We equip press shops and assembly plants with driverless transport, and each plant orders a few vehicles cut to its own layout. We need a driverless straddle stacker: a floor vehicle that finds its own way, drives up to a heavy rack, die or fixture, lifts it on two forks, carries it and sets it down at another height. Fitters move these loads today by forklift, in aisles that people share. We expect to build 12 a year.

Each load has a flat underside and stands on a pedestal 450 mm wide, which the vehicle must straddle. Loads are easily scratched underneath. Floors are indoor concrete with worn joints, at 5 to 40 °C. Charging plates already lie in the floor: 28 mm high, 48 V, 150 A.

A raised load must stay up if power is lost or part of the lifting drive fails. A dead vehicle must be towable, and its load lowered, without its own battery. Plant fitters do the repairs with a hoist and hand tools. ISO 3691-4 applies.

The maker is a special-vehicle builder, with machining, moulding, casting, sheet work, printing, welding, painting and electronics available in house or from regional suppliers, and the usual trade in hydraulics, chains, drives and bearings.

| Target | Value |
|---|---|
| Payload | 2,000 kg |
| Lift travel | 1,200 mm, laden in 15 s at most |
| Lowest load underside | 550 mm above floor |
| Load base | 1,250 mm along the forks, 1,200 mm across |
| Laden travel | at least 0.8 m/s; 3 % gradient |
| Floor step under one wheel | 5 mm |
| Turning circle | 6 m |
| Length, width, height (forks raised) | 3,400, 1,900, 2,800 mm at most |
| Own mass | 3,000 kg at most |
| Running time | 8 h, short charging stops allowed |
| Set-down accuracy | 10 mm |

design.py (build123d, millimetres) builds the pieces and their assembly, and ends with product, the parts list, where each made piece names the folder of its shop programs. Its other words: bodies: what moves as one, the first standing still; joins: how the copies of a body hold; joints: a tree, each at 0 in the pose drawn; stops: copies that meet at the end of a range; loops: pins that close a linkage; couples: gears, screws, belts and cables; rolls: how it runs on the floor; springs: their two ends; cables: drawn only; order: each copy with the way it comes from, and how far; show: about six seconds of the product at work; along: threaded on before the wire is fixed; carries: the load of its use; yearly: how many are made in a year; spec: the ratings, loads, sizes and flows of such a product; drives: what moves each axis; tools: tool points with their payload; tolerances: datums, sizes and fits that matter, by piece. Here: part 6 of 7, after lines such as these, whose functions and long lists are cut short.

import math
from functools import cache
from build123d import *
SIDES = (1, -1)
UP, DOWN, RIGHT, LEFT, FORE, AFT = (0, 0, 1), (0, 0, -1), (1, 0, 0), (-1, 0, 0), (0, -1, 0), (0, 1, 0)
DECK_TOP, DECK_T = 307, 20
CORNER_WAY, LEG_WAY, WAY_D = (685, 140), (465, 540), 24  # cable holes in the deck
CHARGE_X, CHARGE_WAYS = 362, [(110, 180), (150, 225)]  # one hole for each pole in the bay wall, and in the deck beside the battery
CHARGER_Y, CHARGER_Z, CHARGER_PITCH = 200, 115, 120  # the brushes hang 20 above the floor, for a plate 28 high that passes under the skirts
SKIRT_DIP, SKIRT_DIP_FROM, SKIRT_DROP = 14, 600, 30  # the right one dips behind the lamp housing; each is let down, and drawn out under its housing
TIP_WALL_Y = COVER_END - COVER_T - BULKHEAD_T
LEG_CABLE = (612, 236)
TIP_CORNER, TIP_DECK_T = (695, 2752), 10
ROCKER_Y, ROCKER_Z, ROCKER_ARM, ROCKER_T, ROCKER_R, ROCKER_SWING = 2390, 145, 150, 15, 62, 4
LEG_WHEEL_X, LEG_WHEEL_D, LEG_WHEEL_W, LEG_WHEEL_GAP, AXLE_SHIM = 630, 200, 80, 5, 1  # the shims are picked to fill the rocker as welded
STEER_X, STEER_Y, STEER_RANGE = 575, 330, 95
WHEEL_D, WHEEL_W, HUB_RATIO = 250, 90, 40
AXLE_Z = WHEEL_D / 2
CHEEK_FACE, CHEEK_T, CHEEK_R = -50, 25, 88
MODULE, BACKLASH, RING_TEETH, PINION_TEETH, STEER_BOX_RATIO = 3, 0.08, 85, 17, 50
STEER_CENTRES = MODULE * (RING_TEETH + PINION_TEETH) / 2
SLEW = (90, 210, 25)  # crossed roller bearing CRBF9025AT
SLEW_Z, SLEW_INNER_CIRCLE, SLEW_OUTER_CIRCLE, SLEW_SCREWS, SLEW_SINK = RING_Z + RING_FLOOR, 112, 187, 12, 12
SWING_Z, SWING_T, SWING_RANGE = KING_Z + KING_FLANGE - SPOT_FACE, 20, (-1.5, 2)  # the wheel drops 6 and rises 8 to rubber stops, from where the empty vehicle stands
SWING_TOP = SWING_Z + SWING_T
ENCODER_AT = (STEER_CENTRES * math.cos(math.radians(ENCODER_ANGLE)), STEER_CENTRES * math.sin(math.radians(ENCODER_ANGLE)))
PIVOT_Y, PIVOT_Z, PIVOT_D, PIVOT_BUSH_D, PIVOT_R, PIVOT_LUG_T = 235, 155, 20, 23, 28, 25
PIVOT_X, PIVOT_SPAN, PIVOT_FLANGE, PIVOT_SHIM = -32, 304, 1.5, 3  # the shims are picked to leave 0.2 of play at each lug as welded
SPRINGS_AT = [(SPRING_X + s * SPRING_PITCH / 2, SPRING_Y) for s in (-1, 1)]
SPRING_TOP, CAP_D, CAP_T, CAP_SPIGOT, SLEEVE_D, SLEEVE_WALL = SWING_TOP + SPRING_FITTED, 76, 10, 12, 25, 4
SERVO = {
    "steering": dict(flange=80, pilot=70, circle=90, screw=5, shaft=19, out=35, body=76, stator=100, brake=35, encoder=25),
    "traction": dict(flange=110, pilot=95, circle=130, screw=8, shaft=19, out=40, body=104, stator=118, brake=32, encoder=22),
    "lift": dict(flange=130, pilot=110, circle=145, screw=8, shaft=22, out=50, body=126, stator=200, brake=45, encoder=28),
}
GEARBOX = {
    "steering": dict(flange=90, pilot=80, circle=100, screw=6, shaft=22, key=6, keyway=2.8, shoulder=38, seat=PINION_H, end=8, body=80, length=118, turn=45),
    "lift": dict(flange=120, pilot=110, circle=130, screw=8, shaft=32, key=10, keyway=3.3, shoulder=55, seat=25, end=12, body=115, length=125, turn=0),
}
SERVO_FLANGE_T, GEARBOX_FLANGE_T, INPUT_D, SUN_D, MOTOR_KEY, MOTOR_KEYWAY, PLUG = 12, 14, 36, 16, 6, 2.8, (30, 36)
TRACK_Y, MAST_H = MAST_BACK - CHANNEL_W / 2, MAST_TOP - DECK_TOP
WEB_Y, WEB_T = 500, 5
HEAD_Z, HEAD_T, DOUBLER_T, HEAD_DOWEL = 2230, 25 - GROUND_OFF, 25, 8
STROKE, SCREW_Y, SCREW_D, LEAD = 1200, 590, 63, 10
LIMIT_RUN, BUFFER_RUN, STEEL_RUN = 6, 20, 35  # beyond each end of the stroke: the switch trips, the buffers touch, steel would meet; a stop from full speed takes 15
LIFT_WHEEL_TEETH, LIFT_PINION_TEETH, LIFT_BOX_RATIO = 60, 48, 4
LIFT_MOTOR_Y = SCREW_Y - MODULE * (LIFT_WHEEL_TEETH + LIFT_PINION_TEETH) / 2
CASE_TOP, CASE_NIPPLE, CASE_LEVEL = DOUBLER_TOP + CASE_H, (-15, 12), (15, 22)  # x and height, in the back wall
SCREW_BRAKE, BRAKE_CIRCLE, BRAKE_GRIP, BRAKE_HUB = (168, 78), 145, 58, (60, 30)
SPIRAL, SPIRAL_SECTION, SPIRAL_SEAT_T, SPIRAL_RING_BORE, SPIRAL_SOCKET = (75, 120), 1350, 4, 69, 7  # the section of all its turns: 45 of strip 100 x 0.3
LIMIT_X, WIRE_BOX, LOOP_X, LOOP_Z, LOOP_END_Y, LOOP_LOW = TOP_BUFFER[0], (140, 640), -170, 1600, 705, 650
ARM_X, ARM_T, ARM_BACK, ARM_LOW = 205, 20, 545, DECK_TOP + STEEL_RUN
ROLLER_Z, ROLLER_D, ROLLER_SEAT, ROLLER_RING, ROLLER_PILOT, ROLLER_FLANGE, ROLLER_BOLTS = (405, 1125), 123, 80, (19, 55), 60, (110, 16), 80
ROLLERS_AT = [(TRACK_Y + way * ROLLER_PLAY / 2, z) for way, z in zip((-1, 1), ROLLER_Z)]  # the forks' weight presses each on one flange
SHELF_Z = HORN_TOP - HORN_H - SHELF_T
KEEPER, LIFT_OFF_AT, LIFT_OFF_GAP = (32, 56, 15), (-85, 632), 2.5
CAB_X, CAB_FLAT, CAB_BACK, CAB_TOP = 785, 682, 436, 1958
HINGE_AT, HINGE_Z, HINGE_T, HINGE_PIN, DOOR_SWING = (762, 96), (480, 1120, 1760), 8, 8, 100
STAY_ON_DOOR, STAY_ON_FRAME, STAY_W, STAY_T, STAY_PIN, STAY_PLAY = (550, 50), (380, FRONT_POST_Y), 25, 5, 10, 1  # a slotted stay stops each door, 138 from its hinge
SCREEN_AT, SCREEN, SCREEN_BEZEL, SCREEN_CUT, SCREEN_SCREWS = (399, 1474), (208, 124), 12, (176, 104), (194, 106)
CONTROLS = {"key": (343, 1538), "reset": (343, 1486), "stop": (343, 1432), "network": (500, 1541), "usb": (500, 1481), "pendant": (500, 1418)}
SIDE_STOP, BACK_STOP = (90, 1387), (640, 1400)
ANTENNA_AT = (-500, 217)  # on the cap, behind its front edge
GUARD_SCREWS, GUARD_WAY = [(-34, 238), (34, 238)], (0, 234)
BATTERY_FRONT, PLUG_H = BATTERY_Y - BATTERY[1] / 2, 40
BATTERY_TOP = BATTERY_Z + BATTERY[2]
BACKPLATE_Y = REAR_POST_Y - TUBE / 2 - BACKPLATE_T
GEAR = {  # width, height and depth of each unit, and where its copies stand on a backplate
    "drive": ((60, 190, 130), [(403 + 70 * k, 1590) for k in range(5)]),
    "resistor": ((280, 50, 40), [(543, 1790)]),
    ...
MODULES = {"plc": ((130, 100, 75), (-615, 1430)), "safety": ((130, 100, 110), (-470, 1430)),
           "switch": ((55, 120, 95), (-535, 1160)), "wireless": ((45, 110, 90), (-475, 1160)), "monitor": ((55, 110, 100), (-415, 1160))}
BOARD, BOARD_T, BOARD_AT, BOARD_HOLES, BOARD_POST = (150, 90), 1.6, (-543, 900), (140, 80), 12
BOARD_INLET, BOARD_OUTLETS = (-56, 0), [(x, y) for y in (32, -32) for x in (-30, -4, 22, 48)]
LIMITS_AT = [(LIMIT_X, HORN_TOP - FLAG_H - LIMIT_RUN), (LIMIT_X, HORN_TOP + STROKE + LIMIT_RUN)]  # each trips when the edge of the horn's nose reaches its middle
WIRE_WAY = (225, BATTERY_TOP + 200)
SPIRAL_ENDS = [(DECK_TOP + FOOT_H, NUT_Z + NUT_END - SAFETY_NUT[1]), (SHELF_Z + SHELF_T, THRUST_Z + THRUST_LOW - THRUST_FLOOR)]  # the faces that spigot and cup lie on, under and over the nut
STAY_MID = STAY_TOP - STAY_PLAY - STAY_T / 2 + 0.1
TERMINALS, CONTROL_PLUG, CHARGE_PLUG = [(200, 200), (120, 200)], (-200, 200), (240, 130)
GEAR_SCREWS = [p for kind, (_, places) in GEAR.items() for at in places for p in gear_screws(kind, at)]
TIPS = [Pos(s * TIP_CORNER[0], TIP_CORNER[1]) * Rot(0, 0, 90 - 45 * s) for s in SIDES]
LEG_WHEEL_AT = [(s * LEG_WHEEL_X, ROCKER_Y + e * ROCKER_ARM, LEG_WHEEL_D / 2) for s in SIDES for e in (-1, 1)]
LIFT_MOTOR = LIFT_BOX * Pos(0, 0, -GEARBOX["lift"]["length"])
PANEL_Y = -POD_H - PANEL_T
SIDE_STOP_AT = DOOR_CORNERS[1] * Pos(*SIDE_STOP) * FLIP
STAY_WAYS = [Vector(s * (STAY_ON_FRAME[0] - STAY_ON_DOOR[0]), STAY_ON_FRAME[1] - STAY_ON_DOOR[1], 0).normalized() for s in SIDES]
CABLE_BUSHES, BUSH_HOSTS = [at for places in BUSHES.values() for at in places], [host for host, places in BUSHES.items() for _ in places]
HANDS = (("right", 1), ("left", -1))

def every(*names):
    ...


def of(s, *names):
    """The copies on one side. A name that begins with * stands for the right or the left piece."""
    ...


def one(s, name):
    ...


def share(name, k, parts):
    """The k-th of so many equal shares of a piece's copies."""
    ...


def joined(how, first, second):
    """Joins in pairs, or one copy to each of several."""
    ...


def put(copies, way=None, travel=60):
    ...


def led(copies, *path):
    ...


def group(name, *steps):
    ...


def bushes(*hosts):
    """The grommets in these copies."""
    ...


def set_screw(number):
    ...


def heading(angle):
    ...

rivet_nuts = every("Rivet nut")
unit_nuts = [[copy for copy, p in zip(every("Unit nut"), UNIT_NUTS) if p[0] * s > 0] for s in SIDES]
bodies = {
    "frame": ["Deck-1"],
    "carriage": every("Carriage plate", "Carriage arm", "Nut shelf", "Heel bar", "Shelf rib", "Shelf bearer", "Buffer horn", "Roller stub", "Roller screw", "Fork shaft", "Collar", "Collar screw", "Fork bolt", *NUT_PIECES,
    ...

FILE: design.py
joints = [
    {"name": "lift", "type": "slide", "on": "frame", "moves": "carriage", "at": [0, TRACK_Y, sum(ROLLER_Z) / 2], "axis": UP, "range": [-BUFFER_RUN, STROKE + BUFFER_RUN]},
    {"name": "lift screw", "type": "hinge", "on": "frame", "moves": "lift screw", "at": [0, SCREW_Y, HEAD_Z], "axis": UP},
    {"name": "lift pinion", "type": "hinge", "on": "frame", "moves": "lift pinion", "at": [0, LIFT_MOTOR_Y, HEAD_Z], "axis": UP},
    {"name": "lift rotor", "type": "hinge", "on": "frame", "moves": "lift rotor", "at": [0, LIFT_MOTOR_Y, HEAD_Z - GEARBOX["lift"]["length"]], "axis": UP},
]
couples = [
    {"follows": "lift screw", "drive": "lift", "ratio": -360 / LEAD, "between": ["Ball screw-1", "Ball nut-1"], "unit": True},
    {"follows": "lift pinion", "drive": "lift screw", "ratio": -LIFT_WHEEL_TEETH / LIFT_PINION_TEETH, "between": ["Lift pinion-1", "Lift wheel-1"]},
    {"follows": "lift rotor", "drive": "lift pinion", "ratio": LIFT_BOX_RATIO, "between": ["Lift gearbox sun-1", "Lift gearbox output-1"], "unit": True},
]
stops = [{"joint": "lift", "at": -BUFFER_RUN, "between": ["Carriage arm-1", "Buffer-1"]}, {"joint": "lift", "at": STROKE + BUFFER_RUN, "between": ["Buffer horn-1", "Buffer-3"]}]
# Lift: 11.1 N m x 5 x 2 pi / 10 mm at 84 % gives 29 kN for 25.4 needed; the screw does not lock itself, and the load asks 7 N m of the motor's 22 N m brake.
# The screw's own brake has 100 N m for the load's 35, and holds it whatever fails in the gears, or with the motor off.
# The rated load puts 23 kN on each mast roller, two thirds of its rating, and 650 MPa on its track.
# Steering: 2.4 N m x 250 at 85 %. Traction: 4.8 N m x 40 at 94 %. The steering gears are open, and greased: they turn at 0.2 m/s.
drives = [{"joint": "lift", "by": ["Lift stator-1", "Lift rotor-1"], "rated": 29000, "peak": 58000, "speed": 100, "brake": True}]
springs = [{"copy": copy, "from": [under, [0, SCREW_Y, low + SPIRAL_SEAT_T]], "to": [over, [0, SCREW_Y, high - SPIRAL_SEAT_T]]}
           for copy, (low, high), under, over in zip(every("Lower spiral spring", "Upper spiral spring"), SPIRAL_ENDS, ("frame", "carriage"), ("carriage", "frame"))]
wheels, loops = [], []

# Steel joins are MAG welds, their toes ground at the legs' roots, the cheeks' feet and the forks' heels, and dressed flush under the mast strips; rails and hood are TIG welded, the doors' frames stitched, cleats spot welded.
joins = [
    *joined("weld", "Deck-1", every("Apron", "Brow", "Bay wall", "Cross wall", "Cross beam", "Right leg beam", "Left leg beam", "Battery tray", "Mast channel", "Mast cheek", "Mast web")),
    *joined("weld", "Apron-1", every("Ledge", "Rail bracket", "Bay wall", "Cross wall")),
    *joined("weld", "Cross wall-1", every("Bay wall", "Root gusset", "Jack pad", "Right leg beam", "Left leg beam", "Right leg shell", "Left leg shell")),
    *joined("weld", every("Bay wall"), every("Root gusset")),
    *joined("weld", every("Right leg shell", "Left leg shell"), every("Jack pad")),
    *joined("weld", every("Beam cap"), every("Leg nose")),
    *joined("weld", "Cross beam-1", every("Right leg beam", "Left leg beam")),
    *joined("weld", "Mast web-1", every("Mast cheek")),
    *joined("weld", every("Mast cheek"), every("Mast channel")),
    *joined("weld", every("Mast cheek"), every("Head ledge")),
    ["Scanner seat-1", "Tip deck-1", "weld"],
    ["Hood wall-1", "Hood lid-1", "weld"],
    *joined("weld", every("Carriage arm"), "Carriage plate-1"),
    *joined("weld", every("Carriage arm", "Carriage plate", "Shelf rib", "Shelf bearer", "Buffer horn"), "Nut shelf-1"),
    *joined("weld", every("Carriage arm", "Shelf bearer"), "Shelf rib-1"),
    *joined("weld", every("Heel bar", "Shelf bearer"), "Carriage plate-1"),
    *joined("weld", every("Carriage arm"), "Heel bar-1"),
    ["Head plate-1", "Head doubler-1", "weld"],
    *joined("weld", "Apron-1", every("Stay nut")),
    *joined("weld", every("Shank back"), every("Fork nut")),
    *joined("weld", every("Rail knee"), every("Rail tube")),
    *joined("weld", every("Rail knee"), every("Rail foot")),
    *joined("weld", every("Rail stay"), every("Rail tube")),
    *joined("weld", every("Rocker hub"), every("Rocker plate")),
    *joined("weld", every("Turret plate"), every("Wheel cheek")),
    *[join for name in ("Swing lug", "Spring guide", "Stop pin", "Bump post") for join in joined("weld", every("Swing plate"), every(name))],
    *joined("weld", every("Front post"), every("Frame leaf")),
    *joined("weld", every("Front post"), every("Side rail")),
    *joined("weld", every("Back rail"), every("Rear post")),
    *joined("weld", "Roof tube-1", every("Front post", "Lock bracket", "Stay post")),
    *joined("weld", "Roof tube-2", every("Side rail")),
    *joined("press", every("Rocker hub"), every("Rocker bush")),
    *joined("press", every("Leg wheel"), every("Wheel bearing outer")),
    *joined("press", every("Swing lug"), every("Pivot bush")),
    *joined("press", every("Frame leaf"), every("Hinge pin")),
    ["Ball screw-1", "Foot bearing inner-1", "press"],
    *joined("press", "Nut plate-1", every("Nut bush")),
    ["Gear case-1", "Shaft seal-1", "press"],
    *[join for host, dowel in (("Turret plate", "Ring dowel"), ("Head ledge", "Head dowel")) for join in joined("press", every(host), every(dowel))],  # m6 in H7
    *joined("press", "Lamp housing-1", every("Housing insert")),  # knurled, and set hot

    *joined("press", "Scanner housing-1", every("Nose sleeve")),
    *joined("press", "Control backplate-1", every("Board standoff")),
    *joined("press", "Power backplate-1", unit_nuts[0]),
    *joined("press", "Control backplate-1", unit_nuts[1]),
    *joined("press", every("Right pod", "Left pod"), every("Panel nut")),
    *joined("press", every("Right door", "Left door"), every("Fan nut")),
    *[join for posts, nuts in (("Front post", rivet_nuts[:4]), ("Rear post", rivet_nuts[4:16]), ("Rear post", rivet_nuts[16:36]), ("Roof tube", rivet_nuts[36:42]), ("Front post", rivet_nuts[42:])) for join in joined("crimp", every(posts), nuts)],
    *joined("crimp", every("Right leg beam", "Left leg beam"), every("Spine nut")),
    # Grommets hold by their ribs
    *joined("press", BUSH_HOSTS, every("Cable bush")),
    *joined("press", every("King bush"), every("King grommet")),
    *joined("press", every("Scanner guard") + ["Apron-1"] * 2, every("Guard bush")),
    *joined("clamp", "Long DIN rail-1", every("Vehicle PLC", "Safety PLC")),
    *joined("clamp", "Short DIN rail-1", every("Network switch", "Wireless client", "Motion monitor")),
    *joined("glue", every("Lamp housing", "Tip housing", "Scanner housing"), every("Side window", "Lamp window", "Nose window")),  # on tape, which is cut to change a board
    *joined("glue", every("Blade top"), every("Fork pad")),
    *joined("glue", "Deck-1", every("Droop pad")),
    ["Battery tray-1", "Tray pad-1", "glue"],
    *joined("glue", every("Right pod", "Left pod"), every("Filter mat")),  # the mats cling to hook tape and pull off
    *joined("glue", every("Right door", "Left door"), every("Filter gasket")),
    *joined("glue", every("Right door", "Left door"), every("Door inset", "Stop inset")),
]
legs, units, forks, covers, skirts, leg_covers, doors, housings, tips = ([] for _ in range(9))

for hand, s in HANDS:
    out, inward, below, first = (s, 0, 0), (-s, 0, 0), (0, 0, -300), s < 0
    axis_at = lambda x, y, z: [s * (STEER_X + x), STEER_Y + y, z]
    door_pin, frame_pin = of(s, "Shoulder screw")
    door_gear = [*every("Door inset", "Control plate", "Key switch", "Reset button", "Service socket", "Pendant socket"), "Stop button-1", *every("Control nut")[:6]] if s > 0 else [*every("Stop inset", "Screen plate", "Touch screen", "Screen screw"), "Stop button-2", "Control nut-7"]
    bodies |= {
        f"{hand} swing": of(s, "Swing plate", "Swing lug", "Pivot bush", "Spring guide", "King bush", "King grommet", "King screw", "Slewing bearing inner", "Stop pin", "Bump post", "Steering gearbox case", "Steering gearbox screw",
                            "Steering stator", "Steering brake", "Steering motor encoder", "Steering motor screw", "Angle encoder", "Encoder screw"),
        f"{hand} turret": of(s, "Turret plate", "Wheel cheek", "Hub reducer case", "Hub screw", "Traction stator", "Traction brake", "Traction encoder", "Traction motor screw", "Ring gear", "Ring dowel", "Slewing bearing outer", "Ring screw"),
        f"{hand} wheel": of(s, "Drive wheel", "Drive tyre", "Hub reducer drum", "Wheel screw"),
        f"{hand} traction rotor": [*of(s, "Traction rotor", "Hub reducer sun"), f"Set screw-{1 + first}"],
        f"{hand} steering pinion": of(s, "Steering pinion", "Steering gearbox output", "Pinion washer", "Pinion screw"),
        f"{hand} steering rotor": [*of(s, "Steering rotor", "Steering gearbox sun"), f"Set screw-{3 + first}"],
        f"{hand} encoder": [*of(s, "Encoder pinion", "Angle encoder shaft"), f"Set screw-{6 + first}"],
        f"{hand} rocker": of(s, "Rocker hub", "Rocker plate", "Rocker bush", "Wheel bearing inner", "Wheel spacer", "Wheel shim", "Axle shim", "Wheel axle", "Axle washer", "Axle bolt") + [f"Grease nipple-{1 + first}"],
        f"{hand} door": of(s, "*door", "Door stile", "Door rail", "Door striker", "Door leaf", "Stay lug", "*pod", "Pod standoff", "Pod screw", "Filter mat", "Filter gasket", "Panel screw", "Panel nut", "Fan", "Fan screw", "Fan nut") + door_gear + [door_pin],
        f"{hand} stay": of(s, "Door stay"),
    }
    hinge = lambda name, on, moves, at, axis, **more: {"name": f"{hand} {name}", "type": "hinge", "on": on if on == "frame" else f"{hand} {on}", "moves": f"{hand} {moves}", "at": at, "axis": axis, **more}
    joints += [
        hinge("suspension", "frame", "swing", axis_at(PIVOT_X, PIVOT_Y, PIVOT_Z), LEFT, range=list(SWING_RANGE)),
        hinge("steering", "swing", "turret", axis_at(0, 0, SLEW_Z + SLEW[2] / 2), UP, range=[-STEER_RANGE, STEER_RANGE]),
        hinge("traction", "turret", "wheel", axis_at(0, 0, AXLE_Z), LEFT),
        hinge("traction rotor", "turret", "traction rotor", axis_at(CHEEK_FACE - CHEEK_T, 0, AXLE_Z), LEFT),
        hinge("steering pinion", "swing", "steering pinion", axis_at(-STEER_CENTRES, 0, SWING_TOP), UP),
        hinge("steering rotor", "swing", "steering rotor", axis_at(-STEER_CENTRES, 0, SWING_TOP + GEARBOX["steering"]["length"]), UP),
        hinge("encoder", "swing", "encoder", axis_at(*ENCODER_AT, SWING_TOP), UP),
        hinge("rocker", "frame", "rocker", [s * LEG_WHEEL_X, ROCKER_Y, ROCKER_Z], RIGHT, range=[-ROCKER_SWING, ROCKER_SWING], holds_by="load"),  # the floor under its two wheels sets it
        hinge("door", "frame", "door", [s * HINGE_AT[0], HINGE_AT[1], HINGE_Z[1]], (0, 0, s), range=[0, DOOR_SWING], holds_by="hand"),  # shut, the claws of its two locks hold it
        hinge("stay", "door", "stay", [s * STAY_ON_DOOR[0], STAY_ON_DOOR[1], STAY_MID], UP),
    ]
    loops.append({"between": [f"{hand} stay", "frame"], "type": "slot", "at": [s * STAY_ON_FRAME[0], STAY_ON_FRAME[1], STAY_MID], "axis": UP, "along": [round(v, 5) for v in STAY_WAYS[first]]})
    for place, roller, at in zip(("lower", "upper"), of(s, "Mast roller"), ROLLERS_AT):
        name = f"{hand} {place} roller"
        bodies[name] = [roller]
        joints.append({"name": name, "type": "hinge", "on": "carriage", "moves": name, "at": [s * (ARM_X + ARM_T + sum(ROLLER_RING) / 2), *at], "axis": RIGHT})
        couples.append({"follows": name, "drive": "lift", "friction": True, "between": [roller, one(s, "Mast channel")]})
    couples += [
        {"follows": f"{hand} traction rotor", "drive": f"{hand} traction", "ratio": HUB_RATIO, "between": of(s, "Hub reducer sun", "Hub reducer drum"), "unit": True},
        {"follows": f"{hand} steering pinion", "drive": f"{hand} steering", "ratio": -RING_TEETH / PINION_TEETH, "between": of(s, "Steering pinion", "Ring gear")},
        {"follows": f"{hand} encoder", "drive": f"{hand} steering", "ratio": -RING_TEETH / PINION_TEETH, "between": of(s, "Encoder pinion", "Ring gear")},
        {"follows": f"{hand} steering rotor", "drive": f"{hand} steering pinion", "ratio": STEER_BOX_RATIO, "between": of(s, "Steering gearbox sun", "Steering gearbox output"), "unit": True},
    ]
    drives += [
        {"joint": f"{hand} steering", "by": of(s, "Steering stator", "Steering rotor"), "rated": 500, "peak": 800, "speed": 72, "brake": True},
        {"joint": f"{hand} traction", "by": of(s, "Traction stator", "Traction rotor"), "rated": 180, "peak": 450, "speed": 450, "brake": True},
    ]
    stops += [
        {"joint": f"{hand} suspension", "at": SWING_RANGE[0], "between": of(s, "Swing plate", "Droop pad")},
        {"joint": f"{hand} suspension", "at": SWING_RANGE[1], "between": [one(s, "Bump post"), f"Buffer-{5 + first}"]},
        *[{"joint": f"{hand} rocker", "at": at, "between": [of(s, "Rocker plate")[first], one(s, "Rocker stop")]} for at in (-ROCKER_SWING, ROCKER_SWING)],
        {"joint": f"{hand} door", "at": 0, "between": [one(s, "Door striker"), one(s, "Door lock")]},
        {"joint": f"{hand} door", "at": DOOR_SWING, "between": [one(s, "Door stay"), frame_pin]},
    ]
    springs += [{"copy": copy, "from": ["frame", axis_at(*p, SPRING_TOP)], "to": [f"{hand} swing", axis_at(*p, SWING_TOP)]} for copy, p in zip(of(s, "Suspension spring"), SPRINGS_AT)]
    wheels.append([f"{hand} traction", one(s, "Drive tyre")])

    beam, (inner_side, outer_side), (inner_eye, outer_eye) = one(s, "*leg beam"), of(s, "Shank side")[::-s], of(s, "Fork eye")[::-s]
    joins += [
        *joined("weld", beam, of(s, "Beam cap", "Stub axle", "Rocker stop", "Bulkhead", "Tip wall", "*leg shell")),
        *joined("weld", of(s, "Bulkhead", "Tip wall"), of(s, "*leg shell", "Tip deck")),
        *joined("weld", of(s, "Post foot"), of(s, "Front post", "Rear post")),
        [one(s, "Side rail"), one(s, "Rear post"), "weld"],
        *joined("weld", one(s, "*side"), of(s, "Side cleat")),
        *joined("weld", one(s, "*door"), of(s, "Door leaf", "Door stile", "Door rail", "Door striker")),
        *joined("weld", of(s, "Door stile")[1], of(s, "Door leaf", "Door rail")),
        *joined("weld", of(s, "Door stile")[0], of(s, "Door rail")),
        [of(s, "Door rail")[1], one(s, "Stay lug"), "weld"],
        *joined("press", one(s, "*door"), of(s, "Pod standoff")),
        *joined("weld", inner_side, [*of(s, "*blade flank", "Shank back", "Shank front", "Blade top"), inner_eye]),
        *joined("weld", outer_side, [*of(s, "Blade side", "Shank back", "Shank front", "Blade top"), outer_eye]),
        *joined("weld", of(s, "Shank front", "Shank back"), of(s, "Blade top", "Blade belly")),  # butt welds through the thickness carry both flanges on
        *joined("weld", one(s, "*blade flank"), of(s, "Blade top", "Blade belly")),
        *joined("weld", one(s, "Blade side"), of(s, "Blade top", "Blade belly", "Blade strip")),
        [one(s, "Blade top"), one(s, "Blade nose"), "weld"],
        *joined("weld", one(s, "Head shell"), [inner_eye, outer_eye]),
        [outer_eye, one(s, "Head end"), "weld"],
    ]

    legs += [
        group(f"{hand} leg", put(beam), put(of(s, "Beam cap"), AFT), put(of(s, "Leg nose"), AFT), put(of(s, "Stub axle"), out, 460), put(of(s, "Rocker stop", "Bulkhead", "Tip wall"), out), put(of(s, "*leg shell"), out, 320),
              put(of(s, "Tip deck"), AFT), *[put("Scanner seat-1", DOWN)] * (s > 0)),
        put(f"@{hand} leg", DOWN, 300),
    ]
    plates, rocker = of(s, "Rocker plate")[::s], []
    for k, place in enumerate(("rear", "front"), 2 * first):
        name, rings = f"{hand} {place} wheel", list(zip(share("Wheel bearing outer", k, 4), share("Wheel bearing inner", k, 4)))
        bodies[name] = [f"Leg wheel-{k + 1}", f"Leg tyre-{k + 1}", *share("Wheel bearing outer", k, 4)]
        joints.append(hinge(f"{place} wheel", "rocker", f"{place} wheel", list(LEG_WHEEL_AT[k]), LEFT))
        wheels.append([name, f"Leg tyre-{k + 1}"])
        units.append(group(name, put(bodies[name][:2]), put(list(rings[1]), inward), put(f"Wheel spacer-{k + 1}", out, 80), put(list(rings[0]), out)))
        rocker += [put(f"@{name}", DOWN, 220), put(share("Wheel shim", k, 4), DOWN, 130), put(share("Axle shim", k, 4), DOWN, 130), put(f"Wheel axle-{k + 1}", out, 130)]
        rocker += [put(share(piece, k, 4)[end], way) for piece in ("Axle washer", "Axle bolt") for end, way in enumerate((out, inward))]
    ends = lambda name, travel=60: [put(of(s, name)[0], RIGHT, travel), put(of(s, name)[1], LEFT, travel)]
    units += [
        group(f"{hand} rocker", put(of(s, "Rocker hub")), put(plates[0], inward), put(plates[1], out), put(of(s, "Rocker bush")[0], out), put(of(s, "Rocker bush")[1], inward),
              put(f"Grease nipple-{1 + first}", UP), *rocker),
        put(f"@{hand} rocker", out, 260), put(of(s, "Stub washer"), out), put(of(s, "Stub bolt"), out),
        group(f"{hand} turret", put(of(s, "Turret plate")), put(of(s, "Wheel cheek"), DOWN), put(of(s, "Hub reducer case", "Hub reducer drum", "Hub reducer sun"), out, 230), put(of(s, "Hub screw"), inward),
              put(of(s, "Traction stator", "Traction rotor", "Traction brake", "Traction encoder"), inward, 90), put(of(s, "Traction motor screw"), inward), set_screw(1 + first), put(of(s, "Drive wheel", "Drive tyre"), out, 200),
              put(of(s, "Wheel screw"), out), put(of(s, "Ring dowel"), UP), put(of(s, "Ring gear"), UP), put(of(s, "Slewing bearing outer", "Slewing bearing inner"), UP), put(of(s, "Ring screw"), UP), put(of(s, "King bush"), UP)),
        group(f"{hand} swing", put(of(s, "Swing plate")), put(of(s, "Swing lug"), DOWN), put(of(s, "Spring guide", "Stop pin"), DOWN, 130), put(of(s, "Bump post"), UP), *ends("Pivot bush"), put(of(s, "Angle encoder", "Angle encoder shaft"), UP),
              put(of(s, "Encoder screw"), DOWN), put(of(s, "Encoder pinion"), DOWN), set_screw(6 + first), put(of(s, "Steering gearbox case", "Steering gearbox output", "Steering gearbox sun"), UP, 80), put(of(s, "Steering gearbox screw"), UP),
              put(of(s, "Steering pinion"), DOWN), put(of(s, "Pinion washer"), DOWN), put(of(s, "Pinion screw"), DOWN), put(of(s, "Steering stator", "Steering rotor", "Steering brake", "Steering motor encoder"), UP),
              put(of(s, "Steering motor screw"), UP), set_screw(3 + first)),
        group(f"{hand} drive unit", put(f"@{hand} turret"), put(f"@{hand} swing", UP, 90), put(of(s, "King screw", "King grommet"), UP)),
        led(of(s, "Pivot block"), (0, -160, 0), below), led(of(s, "Pivot bolt"), (0, -180, 0), below), put(of(s, "Droop pad"), UP),
        put(f"@{hand} drive unit", UP, 420), led(of(s, "Pivot shim"), (0, -100, 0), below), *[led([pin], (-140 * end, 0, 0), below) for pin, end in zip(of(s, "Pivot pin"), SIDES)], led(of(s, "Pivot screw"), (0, -110, 0), below),
        put(of(s, "Spring sleeve", "Suspension spring"), UP, 150), put(of(s, "Spring cap"), UP),
        group(f"{hand} bridge", put(of(s, "Spring bridge")), put(f"Buffer-{5 + first}", DOWN)), put(f"@{hand} bridge", UP), put(of(s, "Spring bolt"), UP, 240),
    ]
    forks += [
        put(of(s, "Collar")[0], out, 340), put(of(s, "Collar")[1], out, 300), put(of(s, "Collar screw"), UP),
        group(f"{hand} fork", put(of(s, "*blade flank")), put(inner_side, out), put(inner_eye, UP), put(of(s, "Shank back"), out), put(of(s, "Fork nut"), AFT), put(of(s, "Shank front"), out), put(of(s, "Blade top"), UP), put(of(s, "Blade nose"), DOWN), put(of(s, "Blade belly"), DOWN),
              put(outer_side, out), put(of(s, "Blade side"), out), put(of(s, "Blade strip", "Head shell"), out, 260), put(outer_eye, out), put(of(s, "Head end"), out), put(of(s, "Fork pad"), UP), put(of(s, "Heel block", "*tip block"), UP),
              put(of(s, "Heel screw", "Tip screw"), UP, 90), put(of(s, "Sensor cover"), AFT), put(of(s, "Sensor cover screw"), AFT), put(of(s, "Fork sensor", "Load sensor"), AFT, 90)),
        put(f"@{hand} fork", out, 480), put(of(s, "Fork bolt"), FORE),
    ]
    skirt_screws, cover_screws = every("Skirt screw"), every("Leg cover screw")
    leg_covers += [put(of(s, "*leg cover"), UP, 30), *[put(cover_screws[4 * k + 2 * first:][:2], way, 20) for k, way in enumerate((UP, out, AFT))]]
    skirts += [led(of(s, "*skirt"), (s * 8, -8, 0), (0, 0, -SKIRT_DROP), (s * 200, -200, 0)), put(skirt_screws[:6][3 * first:][:3], FORE, 20), put(skirt_screws[6:][3 * first:][:3], out)]
    covers += [
        group(f"{hand} rail", put(of(s, "Rail tube")), put(of(s, "Rail knee"), inward), put(of(s, "Rail foot"), AFT), put(of(s, "Rail stay"), out)),
        put(f"@{hand} rail", FORE, 90), put(of(s, "Rail bolt", "Stay bolt"), FORE, 35),
        group(f"{hand} side", put(of(s, "*side")), put(of(s, "Side cleat"), inward)),
    ]
    door_steps = [put("Door inset-1", (1, -1, 0)), put("Control plate-1", FORE), put(of(s, "Panel screw"), FORE), put(door_gear[2:8], FORE), put(every("Control nut")[:6], AFT)] if s > 0 else [
        put("Stop inset-1", (-1, -1, 0)), put("Stop button-2", (-1, -1, 0)), put("Control nut-7", (1, 1, 0)), put("Screen plate-1", FORE), put(of(s, "Panel screw"), FORE), put("Touch screen-1", FORE), put(every("Screen screw"), AFT)]
    doors += [
        group(f"{hand} pod", put(of(s, "*pod")), put(of(s, "Panel nut", "Filter mat"), AFT)),
        group(f"{hand} door", put(of(s, "*door")), put(of(s, "Door stile", "Door striker"), AFT), put(of(s, "Door rail"), AFT), put(of(s, "Door leaf", "Stay lug"), AFT), put(of(s, "Door stay"), DOWN), put(door_pin, DOWN),
              put(of(s, "Pod standoff"), AFT), put(of(s, "Fan nut", "Filter gasket"), FORE), put(f"@{hand} pod", FORE), put(of(s, "Pod screw"), FORE), *door_steps, put(of(s, "Fan"), AFT), put(of(s, "Fan screw"), AFT)),
        put(of(s, "Hinge washer"), UP, 20), put(f"@{hand} door", FORE, 420), led(of(s, "Hinge pin"), (0, 0, 25), (-s * 70, 0, 0), (0, 0, 1600)),
        led([frame_pin], (0, 0, -30), (0, 60, 0), (0, 0, 700)),
    ]

for k, (name, copy, angle) in enumerate((("lamp corner", "Lamp housing-1", -45), ("right tip", "Tip housing-1", 45), ("left tip", "Tip housing-2", 135), ("scanner corner", "Scanner housing-1", -135))):
    steps = [put(copy)]
    for face, way in enumerate((heading(angle + 45), heading(angle - 45)), 2 * k):
        steps += [put(f"Lamp board-{face + 1}", way), put(share("Lamp screw", face, 8), way), put(every("Side window", "Lamp window", "Nose window")[face], way)]
    if name == "lamp corner":
        housings += [group(name, *steps, put(every("Housing insert"), heading(angle + 180), 20)), put(f"@{name}", heading(angle), 250), put(every("Housing screw"), heading(angle + 180), 25)]
    elif name == "scanner corner":
        housings += [group(name, *steps, put(every("Nose sleeve"), heading(angle), 200)), put(f"@{name}", heading(angle), 250), put(every("Nose screw"), heading(angle), 200)]
    else:
        tips += [group(name, *steps), put(f"@{name}", UP, 130), put(f"Tip lid-{k}", UP, 20), put(share("Lid screw", k - 1, 2), UP, 40)]
scanners = [put("Guard spacer-1", heading(-135))]
for k, angle in enumerate((45, -135)):
    screws = share("Scanner screw", k, 2)
    scanners += [group(f"scanner {k + 1}", put(f"Scanner guard-{k + 1}"), put(f"Guard bush-{k + 1}", heading(angle)), put(f"Safety scanner-{k + 1}", heading(angle), 170), put(screws[:2], heading(angle - 90)), put(screws[2:], heading(angle + 90))),
                 put(f"@scanner {k + 1}", heading(angle), 100), put(share("Guard screw", k, 2), heading(angle), 25)]

POWER_GEAR = every("Servo drive", "Braking resistor", "Bus block", "Contactor", "Converter", "Main fuse", "Isolator", "Tap fuse", "Precharge unit", "Brake relay", "Rescue inlet", "Rescue switch")
unit_screws = [[copy for copy, p in zip(every("Unit screw"), GEAR_SCREWS) if p[0] * s > 0] for s in SIDES]
order = [
    put("Deck-1"), put("Apron-1", DOWN, 260), put(every("Stay nut"), AFT), put("Brow-1", FORE), put("Ledge-1", FORE), put(every("Rail bracket"), FORE), put(every("Bay wall"), DOWN, 260), put("Cross wall-1", DOWN, 260),
    put(every("Root gusset"), DOWN),
    *legs, put("Cross beam-1", DOWN, 260), put(every("Jack pad"), DOWN),
    put(every("Mast cheek"), UP), put(every("Head ledge"), UP, 300), put(every("Mast channel"), AFT, 200), put("Mast web-1", FORE, 130), put("Battery tray-1", UP), put("Tray pad-1", FORE),
    put(bushes("Deck-1"), UP), put(bushes("Bay wall-1"), LEFT), put(bushes(*every("Mast web", "Cross wall", "Tip wall")), FORE), put(bushes(*every("Bulkhead")), AFT),
    put("Guard bush-3", heading(135)), put("Guard bush-4", heading(45)),
    put(every("Spine nut"), UP), put(every("Spine"), UP), put(every("Spine bolt"), UP), put(every("Mast strip"), AFT), put(every("Strip screw"), AFT),
    *covers, *scanners, *housings, *units, *skirts, *leg_covers, *tips,
    put("Charging collector-1", DOWN, 200), put(every("Collector screw"), LEFT, 30),
    put("Foot housing-1", UP), put(every("Foot housing screw"), UP), put(["Buffer-1", "Buffer-2", "Height encoder-1"], UP), put(every("Height encoder screw"), UP), put(every("Limit switch"), AFT),
    group("nut plate", put("Nut plate-1"), put(every("Nut bush"), UP)),
    group("screw", put(every("Ball screw", "Ball nut", "Safety nut")), put("@nut plate", UP, 1650), put([*every("Nut screw"), "Grease nipple-3"], DOWN),
          put("Spiral cup-1", DOWN, 350), put("Lower spiral spring-1", DOWN, 350), put("Spiral spigot-1", DOWN), put(every("Foot bearing outer", "Foot bearing inner"), DOWN),
          put(every("Conical seat", "Nut spacer"), UP, 1650), put("Spherical washer-1", UP, 1650)),
    group("carriage", put("Carriage plate-1"), put("Heel bar-1", FORE), put(every("Carriage arm"), FORE, 200), put("Nut shelf-1", FORE, 300), put(every("Shelf bearer"), FORE, 300), put("Shelf rib-1", DOWN, 660), put(every("Buffer horn"), UP),
          put(bushes("Carriage plate-1"), FORE), put(bushes("Carriage arm-1"), RIGHT), put(bushes("Carriage arm-2"), LEFT), put(bushes("Nut shelf-1"), UP),
          *[step for s in SIDES for step in (put(of(s, "Roller stub", "Mast roller"), (s, 0, 0)), put(of(s, "Roller screw"), (-s, 0, 0)))],
          put("Lift-off switch-1", DOWN), put("@screw", DOWN, 2100), put(every("Nut keeper"), DOWN), put(every("Nut bolt"), DOWN, 100)),
    put("@carriage", UP, 2150), put("Spiral spigot-2", UP, 1600), put("Upper spiral spring-1", UP, 1600), put("Spiral cup-2", UP, 300), put(every("Head shim"), UP, 220),
    group("head", put("Head plate-1"), put("Head doubler-1", UP), put("Thrust housing-1", UP), put(every("Thrust bearing outer", "Thrust bearing inner"), UP, 80), put("Thrust cap-1", UP), put(every("Thrust screw"), UP),
          put(["Buffer-3", "Buffer-4"], DOWN), put(every("Lift gearbox case", "Lift gearbox output", "Lift gearbox sun"), DOWN, 100), put(every("Lift gearbox screw"), UP),
          put(every("Lift stator", "Lift rotor", "Lift brake", "Lift motor encoder"), DOWN, 80), put(every("Lift motor screw"), DOWN), set_screw(5)),
    put("@head", UP, 620), put("Lock nut-1", UP, 120), put(every("Head bolt", "Head dowel"), UP, 220), put("Lift wheel-1", UP, 100), put("Lift pinion-1", UP), put("Gear washer-2", UP), put("Gear bolt-2", UP),
    group("gear case", put("Gear case-1"), put("Shaft seal-1", UP), put(["Grease nipple-4", "Level screw-1"], AFT)), put("@gear case", UP, 180), put(every("Case screw"), UP, 180),
    put(every("Screw brake", "Screw brake hub"), UP, 120), put(every("Brake screw"), UP, 100), put("Gear washer-1", UP), put("Gear bolt-1", UP),
    put("Fork shaft-1", RIGHT, 1000), *forks,
    group("cabinet frame", put("Roof tube-1"), put(every("Front post"), DOWN), put(every("Side rail"), AFT), put("Roof tube-2", UP), put(["Rear post-1", "Rear post-3"], AFT),
          *[step for s in SIDES for step in (put(of(s, "Back rail"), (-s, 0, 0)), put(of(s, "Rear post")[1], (-s, 0, 0)))], put(every("Post foot"), DOWN), put(every("Frame leaf"), FORE),
          put(every("Lock bracket", "Stay post"), DOWN), put(rivet_nuts[:16], FORE), put(rivet_nuts[16:36] + rivet_nuts[42:], AFT), put(rivet_nuts[36:42], UP), put(every("Cable clip"), AFT), put(every("Clip screw"), AFT)),
    put("@cabinet frame", UP, 2150), *[led(of(s, "Foot bolt"), (0, 0, 110), (s * 600, 0, 0)) for s in SIDES],
    *[step for hand, s in HANDS for step in (put(of(s, "*bay cover"), (s, 0, 0), 480), put(f"@{hand} side", (s, 0, 0), 480))],
    put(every("Back screw"), AFT, 20), put(every("Cleat screw"), FORE), put(["Stop button-3", "Stop button-4", *every("Door release")], AFT), put([f"Control nut-{k}" for k in (8, 9, 11, 12)], FORE),
    group("power panel", put("Power backplate-1"), put(unit_nuts[0], AFT), put(bushes("Power backplate-1"), FORE), put(POWER_GEAR, FORE), put(unit_screws[0], FORE)),
    group("control panel", put("Control backplate-1"), put(unit_nuts[1], AFT), put(bushes("Control backplate-1"), FORE), put(every("Board standoff"), AFT), put(every("Navigation computer", "Beeper", "Long DIN rail", "Short DIN rail", "Distribution board"), FORE),
          put(unit_screws[1] + every("DIN rail screw", "Board screw"), FORE), put(["Vehicle PLC-1"], LEFT, 200), put(["Safety PLC-1", "Network switch-1"], RIGHT, 200), put("Wireless client-1", RIGHT, 200), put("Motion monitor-1", RIGHT, 200)),
    *[led([name], (0, -60, 0), (-s * 70, 0, 0), (0, -420, 0)) for name, s in (("@power panel", 1), ("@control panel", -1))],
    *[led(of(s, "Backplate screw"), (0, -170, 0), (-s * 60, 0, 0), (0, -300, 0)) for s in SIDES],
    *[put(share(name, k, 4), (UP, DOWN)[k % 2]) for k in range(4) for name in ("Door lock", "Lock screw")],
    put(every("Battery track"), UP), put(every("Track screw"), UP, 150), put(every("Tie rod"), UP, 30),
    put("Battery-1", FORE, 500), put(every("Battery stop"), FORE), put(every("Battery stop screw"), FORE),
    *[step for hand, s in HANDS for step in (group(f"{hand} pressure screw", put(of(s, "Pressure screw")), put(of(s, "Pressure nut"), AFT)), put(f"@{hand} pressure screw", FORE))], put("Battery clamp-1", UP, 40), put(every("Tie nut"), UP, 30),
    *doors,
    group("cap", put("Cap-1"), put("Antenna-1", UP), put("Control nut-10", DOWN)), put("@cap", UP, 540), put(every("Cap screw"), UP),
    group("hood", put("Hood wall-1"), put("Hood lid-1", UP)), put("@hood", UP, 520), *[put(of(s, "Hood screw"), (s, 0, 0)) for s in SIDES],
]


# ======================================================================== Cables

ORANGE, PLUS, MINUS, SIGNAL, SAFETY, DATA = "#e8701a rubber", "#c01c1c rubber", "black rubber", "#808486 rubber", "#e0c020 rubber", "#2f8a4a rubber"


def cable(d, finish, *way):
    """A cable along a line of corners, each rounded to 3.2 diameters or to its fourth number. A body's name says what carries the corners after it."""
    body, corners, through = "frame", [], []
    for item in way:
        if isinstance(item, str):
            body = item
        elif not corners or (Vector(item[:3]) - corners[-1][1]).length > 0.01:
            corners.append((body, Vector(item[:3]), (*item, 3.2 * d)[3]))
    ways = [(q - p).normalized() for (_, p, _), (_, q, _) in zip(corners, corners[1:])]
    for (body, p, radius), before, after in zip(corners, [ways[0], *ways], [*ways, ways[-1]]):
        setback = radius * math.tan(math.radians(before.get_angle(after)) / 2)
        for point, heading_now in [(p - before * setback, before), (p + after * setback, after)][:1 + (setback > 0.1)]:
            through.append([body, [round(v, 1) for v in point], [round(v, 3) for v in heading_now]])
    return {"d": d, "finish": finish, "through": through}


def link(d, finish, a, b, lane, *field):
    """From a point in the cabinet to a terminal, in the plane y = lane; field is the way that leads to that point."""
    (ax, _, az), (bx, _, bz) = a, b
    knee = [(ax, lane, bz) if bz > az else (bx, lane, az)] * (min(abs(ax - bx), abs(az - bz)) > 7 * d)
    return cable(d, finish, *field, "frame", a, (ax, lane, az), *knee, (bx, lane, bz), b)


def terminal(kind, row, along=0, copy=0):
    """A place on a unit's upper (1) or lower (-1) terminal strip."""
    (_, height, depth), (x, z) = MODULES[kind] if kind in MODULES else (GEAR[kind][0], GEAR[kind][1][copy])
    return x + along, BACKPLATE_Y - depth - 10, z + row * (height / 2 - 10)


def board_port(point):
    return BOARD_AT[0] + point[0], BACKPLATE_Y - BOARD_POST - 8, BOARD_AT[1] + point[1]


def local(place, *points):
    return [tuple((place * Pos(p)).position) for p in points]


def motor_plug(axis, place, lead):
    m = SERVO[axis]
    return local(place, *[(m["body"] / 2 + PLUG[0] + out, 0, PLUG[1] / 2 - m["stator"]) for out in (0, lead)])


def from_door(d, finish, s, start, to, lane, k):
    """From the back of a door's device along the door, then free beside the hinge, where it twists."""
    x, y, z = s * (712 - 7 * (k % 3)), 72 + 7 * (k // 3), start[-1][2]
    return link(d, finish, (s * (680 - 7 * k), lane, 1880), to, lane, f"{'right' if s > 0 else 'left'} door", *start, (x, y, z), (x, y, z + 50))


def behind(x, z, y=PANEL_Y + 34):
    return [(x, y, z), (x, 60, z)]


def hanging_loop(x):
    """From under the nut shelf to the column; its bend rolls up by half of the lift."""
    return [(x, LOOP_END_Y, SHELF_Z - 20), (x, LOOP_END_Y, LOOP_LOW, 75), (x, 545, LOOP_LOW, 75), (x, 545, LOOP_LOW + 90), "frame", (x, 545, LOOP_Z - 40)]


def from_corner(corner, s, shift, lane):
    """From a corner housing's hole through the chassis, and up into the cabinet."""
    if corner in TIPS:
        (lx, lz), (wx, wy), turn = LEG_CABLE, LEG_WAY, TIP_WALL_Y + 45
        way = [(TIP_CORNER[0] - TIP_CORNER[1] + turn, turn, GUARD_WAY[1]), (lx, turn, lz), (lx, wy, lz), (wx, wy, lz), (wx, wy, 364), (395, 405, 364), (395, 405, 670), (395, lane, 670)]
    else:
        way = [(*CORNER_WAY, GUARD_WAY[1]), (*CORNER_WAY, 670), (CORNER_WAY[0] - 60, lane, 730)]
    return [(s * x + shift * (z > 300 or corner not in TIPS), y, z + shift * (z < 300)) for x, y, z in way]


# Rails
#   48 V, battery, 250 A: battery plus > main fuse > isolator > two contactors in series > bus block; battery minus > bus block (70 mm2).
#     The key is wired straight to the battery's enable input: turned off, it opens the battery's own contactor, and the whole vehicle is dead.
#     From the bus block a fused pair to each drive: lift 125 A, 25 mm2; traction 60 A, 10 mm2; steering 30 A, 4 mm2.
#     The tap fuse beside the isolator guards the 2.5 mm2 leads to the converter and to the precharge unit, which bridges the contactors through its resistor. The braking resistor hangs on the lift drive.
#   Charging, 48 V, 150 A: each of the collector's two brushes has a core of 50 mm2 to the battery's own charging input.
#   24 V, converter behind the isolator, first output, 5 of 10 A: distribution board with a resettable fuse for each of computer, vehicle PLC, safety PLC with motion monitor, switch, wireless client, screen and two fans.
#     Second output, 7 of 10 A: the drives' logic, and through the first brake relay their brake outputs, each from drive to drive in one cable with CANopen; through the second relay the screw's brake, 2 A.
#     Both fans blow in through their mats; the air leaves by the wheel bays and the column.
#   Rescue, 24 V, 4 of 10 A, from an outside battery at the inlet, with the isolator open. The switch parts the brakes from the drives and the relay: at "tow" it opens those of traction and steering;
#     held at "lower" it first shorts the lift motor's phases (10 mm2), then opens both lift brakes, and the rated load sinks at about 5 mm/s. Off "run", its contact keeps the safety PLC tripped.
# Motors: one drive each, over a hybrid cable with the phases, the 24 V brake (the drive's brake output) and the encoder.
#   Lift 85 A, 170 A peak, 25 mm2; traction 37 A, 93 A peak, 6 mm2 and 18 across, made for torsion, down the king bush: it twists 90 degrees a metre; steering 19 A, 32 A peak, 2.5 mm2.
# Safety PLC: inputs from four stop buttons, key, reset, two scanners, two limit switches, the lift-off switch, four door contacts, the screw brake's contact, the rescue switch and the motion monitor.
#   Its outputs hold both contactors, both brake relays and every drive's safe torque off,
#   so a stop cuts the drives and the brakes' supply, and the brakes fall in whatever a drive does. With the key at "doors" it stops the vehicle and pulses the locks, whose springs throw each door ajar.
#   With no power, a key in each back panel opens that door's two locks by Bowden cables.
# Motion monitor: both traction drives' encoder outputs, two angle encoders and the height encoder. By speed, direction, steering angle and height the safety PLC switches the scanners' fields and watches creep speed.
# Vehicle PLC: CANopen to the drives, the battery and the monitor's encoders; inputs from the fork and load sensors and the pendant; outputs to eight lamps, the beeper and the precharge relay.
# Ethernet: computer, both PLCs, both scanners, wireless client and the network socket meet at the switch. The computer finds the vehicle's place by matching the scans to its map.
#   The wireless client's antenna stands outside on the cap. Sensors take their 24 V through their own multicore cable.
TOP = BATTERY_TOP + PLUG_H
TRACTION_LEAD = [(-157, 0, 195), (-117.5, 0, 195)]  # from its plug the cable leads toward the steering axis
cables = [
    link(15, PLUS, (*TERMINALS[0], TOP + 70), terminal("fuse", -1), TERMINALS[0][1], (*TERMINALS[0], TOP)),
    link(15, PLUS, terminal("fuse", 1), terminal("isolator", 1), 235),
    link(15, PLUS, terminal("isolator", -1), terminal("contactor", -1, copy=1), 215),
    link(15, PLUS, terminal("contactor", 1, copy=1), terminal("contactor", 1), 240),
    link(15, PLUS, terminal("contactor", -1), terminal("bus", -1, -123), 175),
    cable(15, MINUS, (*TERMINALS[1], TOP), (*TERMINALS[1], 1160), (470, TERMINALS[1][1], 1160), (470, TERMINALS[1][1], 1255 + 2), terminal("bus", -1, -73)),
    *[cable(13, finish, (CHARGE_PLUG[0], y + 84, CHARGER_Z + 20), (CHARGE_PLUG[0], y + 84, z), (CHARGE_PLUG[0], y, z), (CHARGE_X, y, z), (CHARGE_X, y, TOP + 100), (CHARGE_PLUG[0], y, TOP + 100), (CHARGE_PLUG[0], y, TOP))
      for finish, (y, z) in zip((PLUS, MINUS), CHARGE_WAYS)],
    *[link(d, finish, terminal("bus", 1, 70 * k - 140 + along), terminal("drive", -1, along, k), 205) for k, d in enumerate((8, 6, 10, 6, 8)) for finish, along in ((PLUS, -8), (MINUS, -19))],
    link(6, SIGNAL, terminal("converter", 1, 25), terminal("drive", 1, 21, 4), 180),
    link(6, SIGNAL, terminal("converter", 1, 35), terminal("relay", -1, 15), 165),
    link(6, SAFETY, terminal("relay", 1, 15), terminal("drive", 1, 21), 165),
    link(5, SAFETY, terminal("safety", -1, 57), terminal("relay", -1, -15), 158),
    link(6, SIGNAL, terminal("relay", -1, 25), terminal("relay", -1, 15, 1), 260),
    link(5, SAFETY, terminal("safety", -1, 47), terminal("relay", -1, -15, 1), 151),
    link(6, SAFETY, terminal("relay", 1, 15, 1), terminal("rescue", 1, -20), 240),
    link(6, SIGNAL, terminal("inlet", -1), terminal("rescue", -1, -18), 265),
    link(5, SAFETY, terminal("safety", -1, 37), terminal("rescue", -1, 18), 144),
    link(14, ORANGE, terminal("rescue", 1, 16), terminal("drive", -1, 21, 2), 185),
    link(9, SIGNAL, terminal("rescue", 1, 2), terminal("drive", -1, 0, 4), 215),
    *[link(7, SIGNAL, terminal("drive", -1, 0, k), terminal("drive", -1, 0, k + 1), 226) for k in range(4)],
    link(7, SIGNAL, (230, 172, 1720), terminal("rescue", 1, -10), 172, *[(x, SCREW_Y, CASE_TOP + 50) for x in (SCREW_BRAKE[0] / 2, 160)], (160, 328, CASE_TOP - 50), (160, 328, 2130), (160, 400, 2050), (160, 400, 1720), (230, 330, 1720)),
    link(4, SAFETY, (LOOP_X, 236, LOOP_Z + 5), terminal("safety", 1, -22), 236, "carriage", *[(*LIFT_OFF_AT, SHELF_Z + z) for z in (32, 60)], (LIFT_OFF_AT[0], LOOP_END_Y, SHELF_Z + 60), (LOOP_X, LOOP_END_Y, SHELF_Z + 60), *hanging_loop(LOOP_X), (LOOP_X, 545, LOOP_Z + 5)),
    link(6, SAFETY, terminal("monitor", 1, -16), terminal("safety", 1, -12), 200),
    link(6, DATA, terminal("monitor", 1, -5), terminal("plc", -1, 22), 208),
    *[link(5, SAFETY, terminal("monitor", 1, 6 + 2.5 * k), terminal("drive", -1, 21, k), 136 - 2 * k) for k in (0, 4)],
    link(5, MINUS, (*ANTENNA_AT, 1880), terminal("wireless", 1, 11), ANTENNA_AT[1], (*ANTENNA_AT, CAB_TOP - 20)),
    link(6, DATA, terminal("plc", 1, 22), terminal("drive", 1, -7), 195),
    *[link(7, SIGNAL, terminal("drive", 1, 6, k), terminal("drive", 1, -7, k + 1), 195) for k in range(4)],
    link(4, SIGNAL, terminal("plc", -1, 57), terminal("precharge", 1, -20), 128),
    cable(20, "black plastic", "carriage", *hanging_loop(LOOP_X)),
    link(7, MINUS, terminal("resistor", -1, 100), terminal("drive", 1, 0, 2), 215),
    link(8, PLUS, terminal("isolator", -1, 25), terminal("tap", -1, 12), 255),
    link(5, PLUS, terminal("tap", 1, 6), terminal("precharge", -1), 275),
    link(5, PLUS, terminal("precharge", 1, 20), terminal("bus", -1, 45), 265),
    link(5, PLUS, terminal("tap", 1, -6), terminal("converter", -1, -25), 245),
    link(5, MINUS, terminal("converter", 1), terminal("bus", -1, 107), 290),
    link(8, SIGNAL, terminal("converter", -1, 15), board_port(BOARD_INLET), 120),

    *[link(5, SIGNAL, board_port(port), to, 190 + 7 * k) for k, (port, to) in enumerate(zip(BOARD_OUTLETS, (terminal("computer", -1, -90), terminal("plc", -1, -52), terminal("switch", -1, -12), terminal("wireless", -1), terminal("safety", -1, 52))))],
    link(6, SAFETY, terminal("safety", 1, 52), terminal("drive", 1, -16), 215),
    *[link(6, SAFETY, terminal("drive", 1, 14, k), terminal("drive", 1, -16, k + 1), 225) for k in range(4)],
    *[link(5, SAFETY, terminal("safety", -1, 42 - 10 * k), terminal("contactor", 1, 24, k), 150 - 8 * k) for k in range(2)],
    link(5, SIGNAL, terminal("plc", -1, -42), terminal("beeper", 1), 270),
    link(6, SIGNAL, (*CONTROL_PLUG, TOP + 60), terminal("plc", -1, 52), CONTROL_PLUG[1], (*CONTROL_PLUG, TOP)),
    *[link(6, DATA, terminal("switch", 1, 10 * k - 20), to, 245 - 8 * k) for k, to in enumerate((terminal("plc", -1, 42), terminal("computer", -1, 0), terminal("safety", -1, -52), terminal("wireless", 1)))],
    link(22, ORANGE, (180, 150, 1650), terminal("drive", -1, 10, 2), 150, *motor_plug("lift", LIFT_MOTOR, 87), (180, LIFT_MOTOR_Y, 1650)),
    *[link(5, SAFETY, (LIMIT_X, 110, away), to, 110, (LIMIT_X, WEB_Y - 27, z), (LIMIT_X, 452, z), (LIMIT_X, 452, away))
      for (_, z), away, to in zip(LIMITS_AT, (1230, 1800), (terminal("safety", -1, 22), terminal("safety", 1, 42)))],
    link(6, SAFETY, (WIRE_WAY[0], 100, WIRE_WAY[1]), terminal("monitor", -1, 15), 100, *[(WIRE_BOX[0] - 15, WIRE_BOX[1] - 10, z) for z in (DECK_TOP + 94, 440)], (WIRE_BOX[0] - 15, 530, 440), (WIRE_WAY[0], 530, 440), (WIRE_WAY[0], 530, WIRE_WAY[1])),
    *[from_door(5, finish, 1, behind(*CONTROLS[name]), to, 180 + 7 * k, k) for k, (name, finish, to) in enumerate((
        ("key", SAFETY, terminal("safety", 1, 32)), ("reset", SAFETY, terminal("safety", 1, 22)), ("stop", SAFETY, terminal("safety", 1, 12)),
        ("network", DATA, terminal("switch", 1, 19)), ("usb", DATA, terminal("computer", 1, 90)), ("pendant", SIGNAL, terminal("plc", 1, 52))))],
    from_door(5, SIGNAL, 1, behind(CONTROLS["key"][0], CONTROLS["key"][1] + 6), (CONTROL_PLUG[0] + 12, CONTROL_PLUG[1], TOP), CONTROL_PLUG[1], 7),
    from_door(5, SIGNAL, -1, behind(-SCREEN_AT[0] - 30, SCREEN_AT[1], PANEL_Y + 42), board_port(BOARD_OUTLETS[5]), 180, 0),
    from_door(5, DATA, -1, behind(-SCREEN_AT[0], SCREEN_AT[1] + 20, PANEL_Y + 42), terminal("computer", 1, -60), 187, 1),
    from_door(5, SAFETY, -1, [*local(SIDE_STOP_AT, (0, 0, -34), (0, 0, -58)), (-660, 104, SIDE_STOP[1]), (-660, 60, SIDE_STOP[1] + 40)], terminal("safety", 1, 2), 194, 2),
]
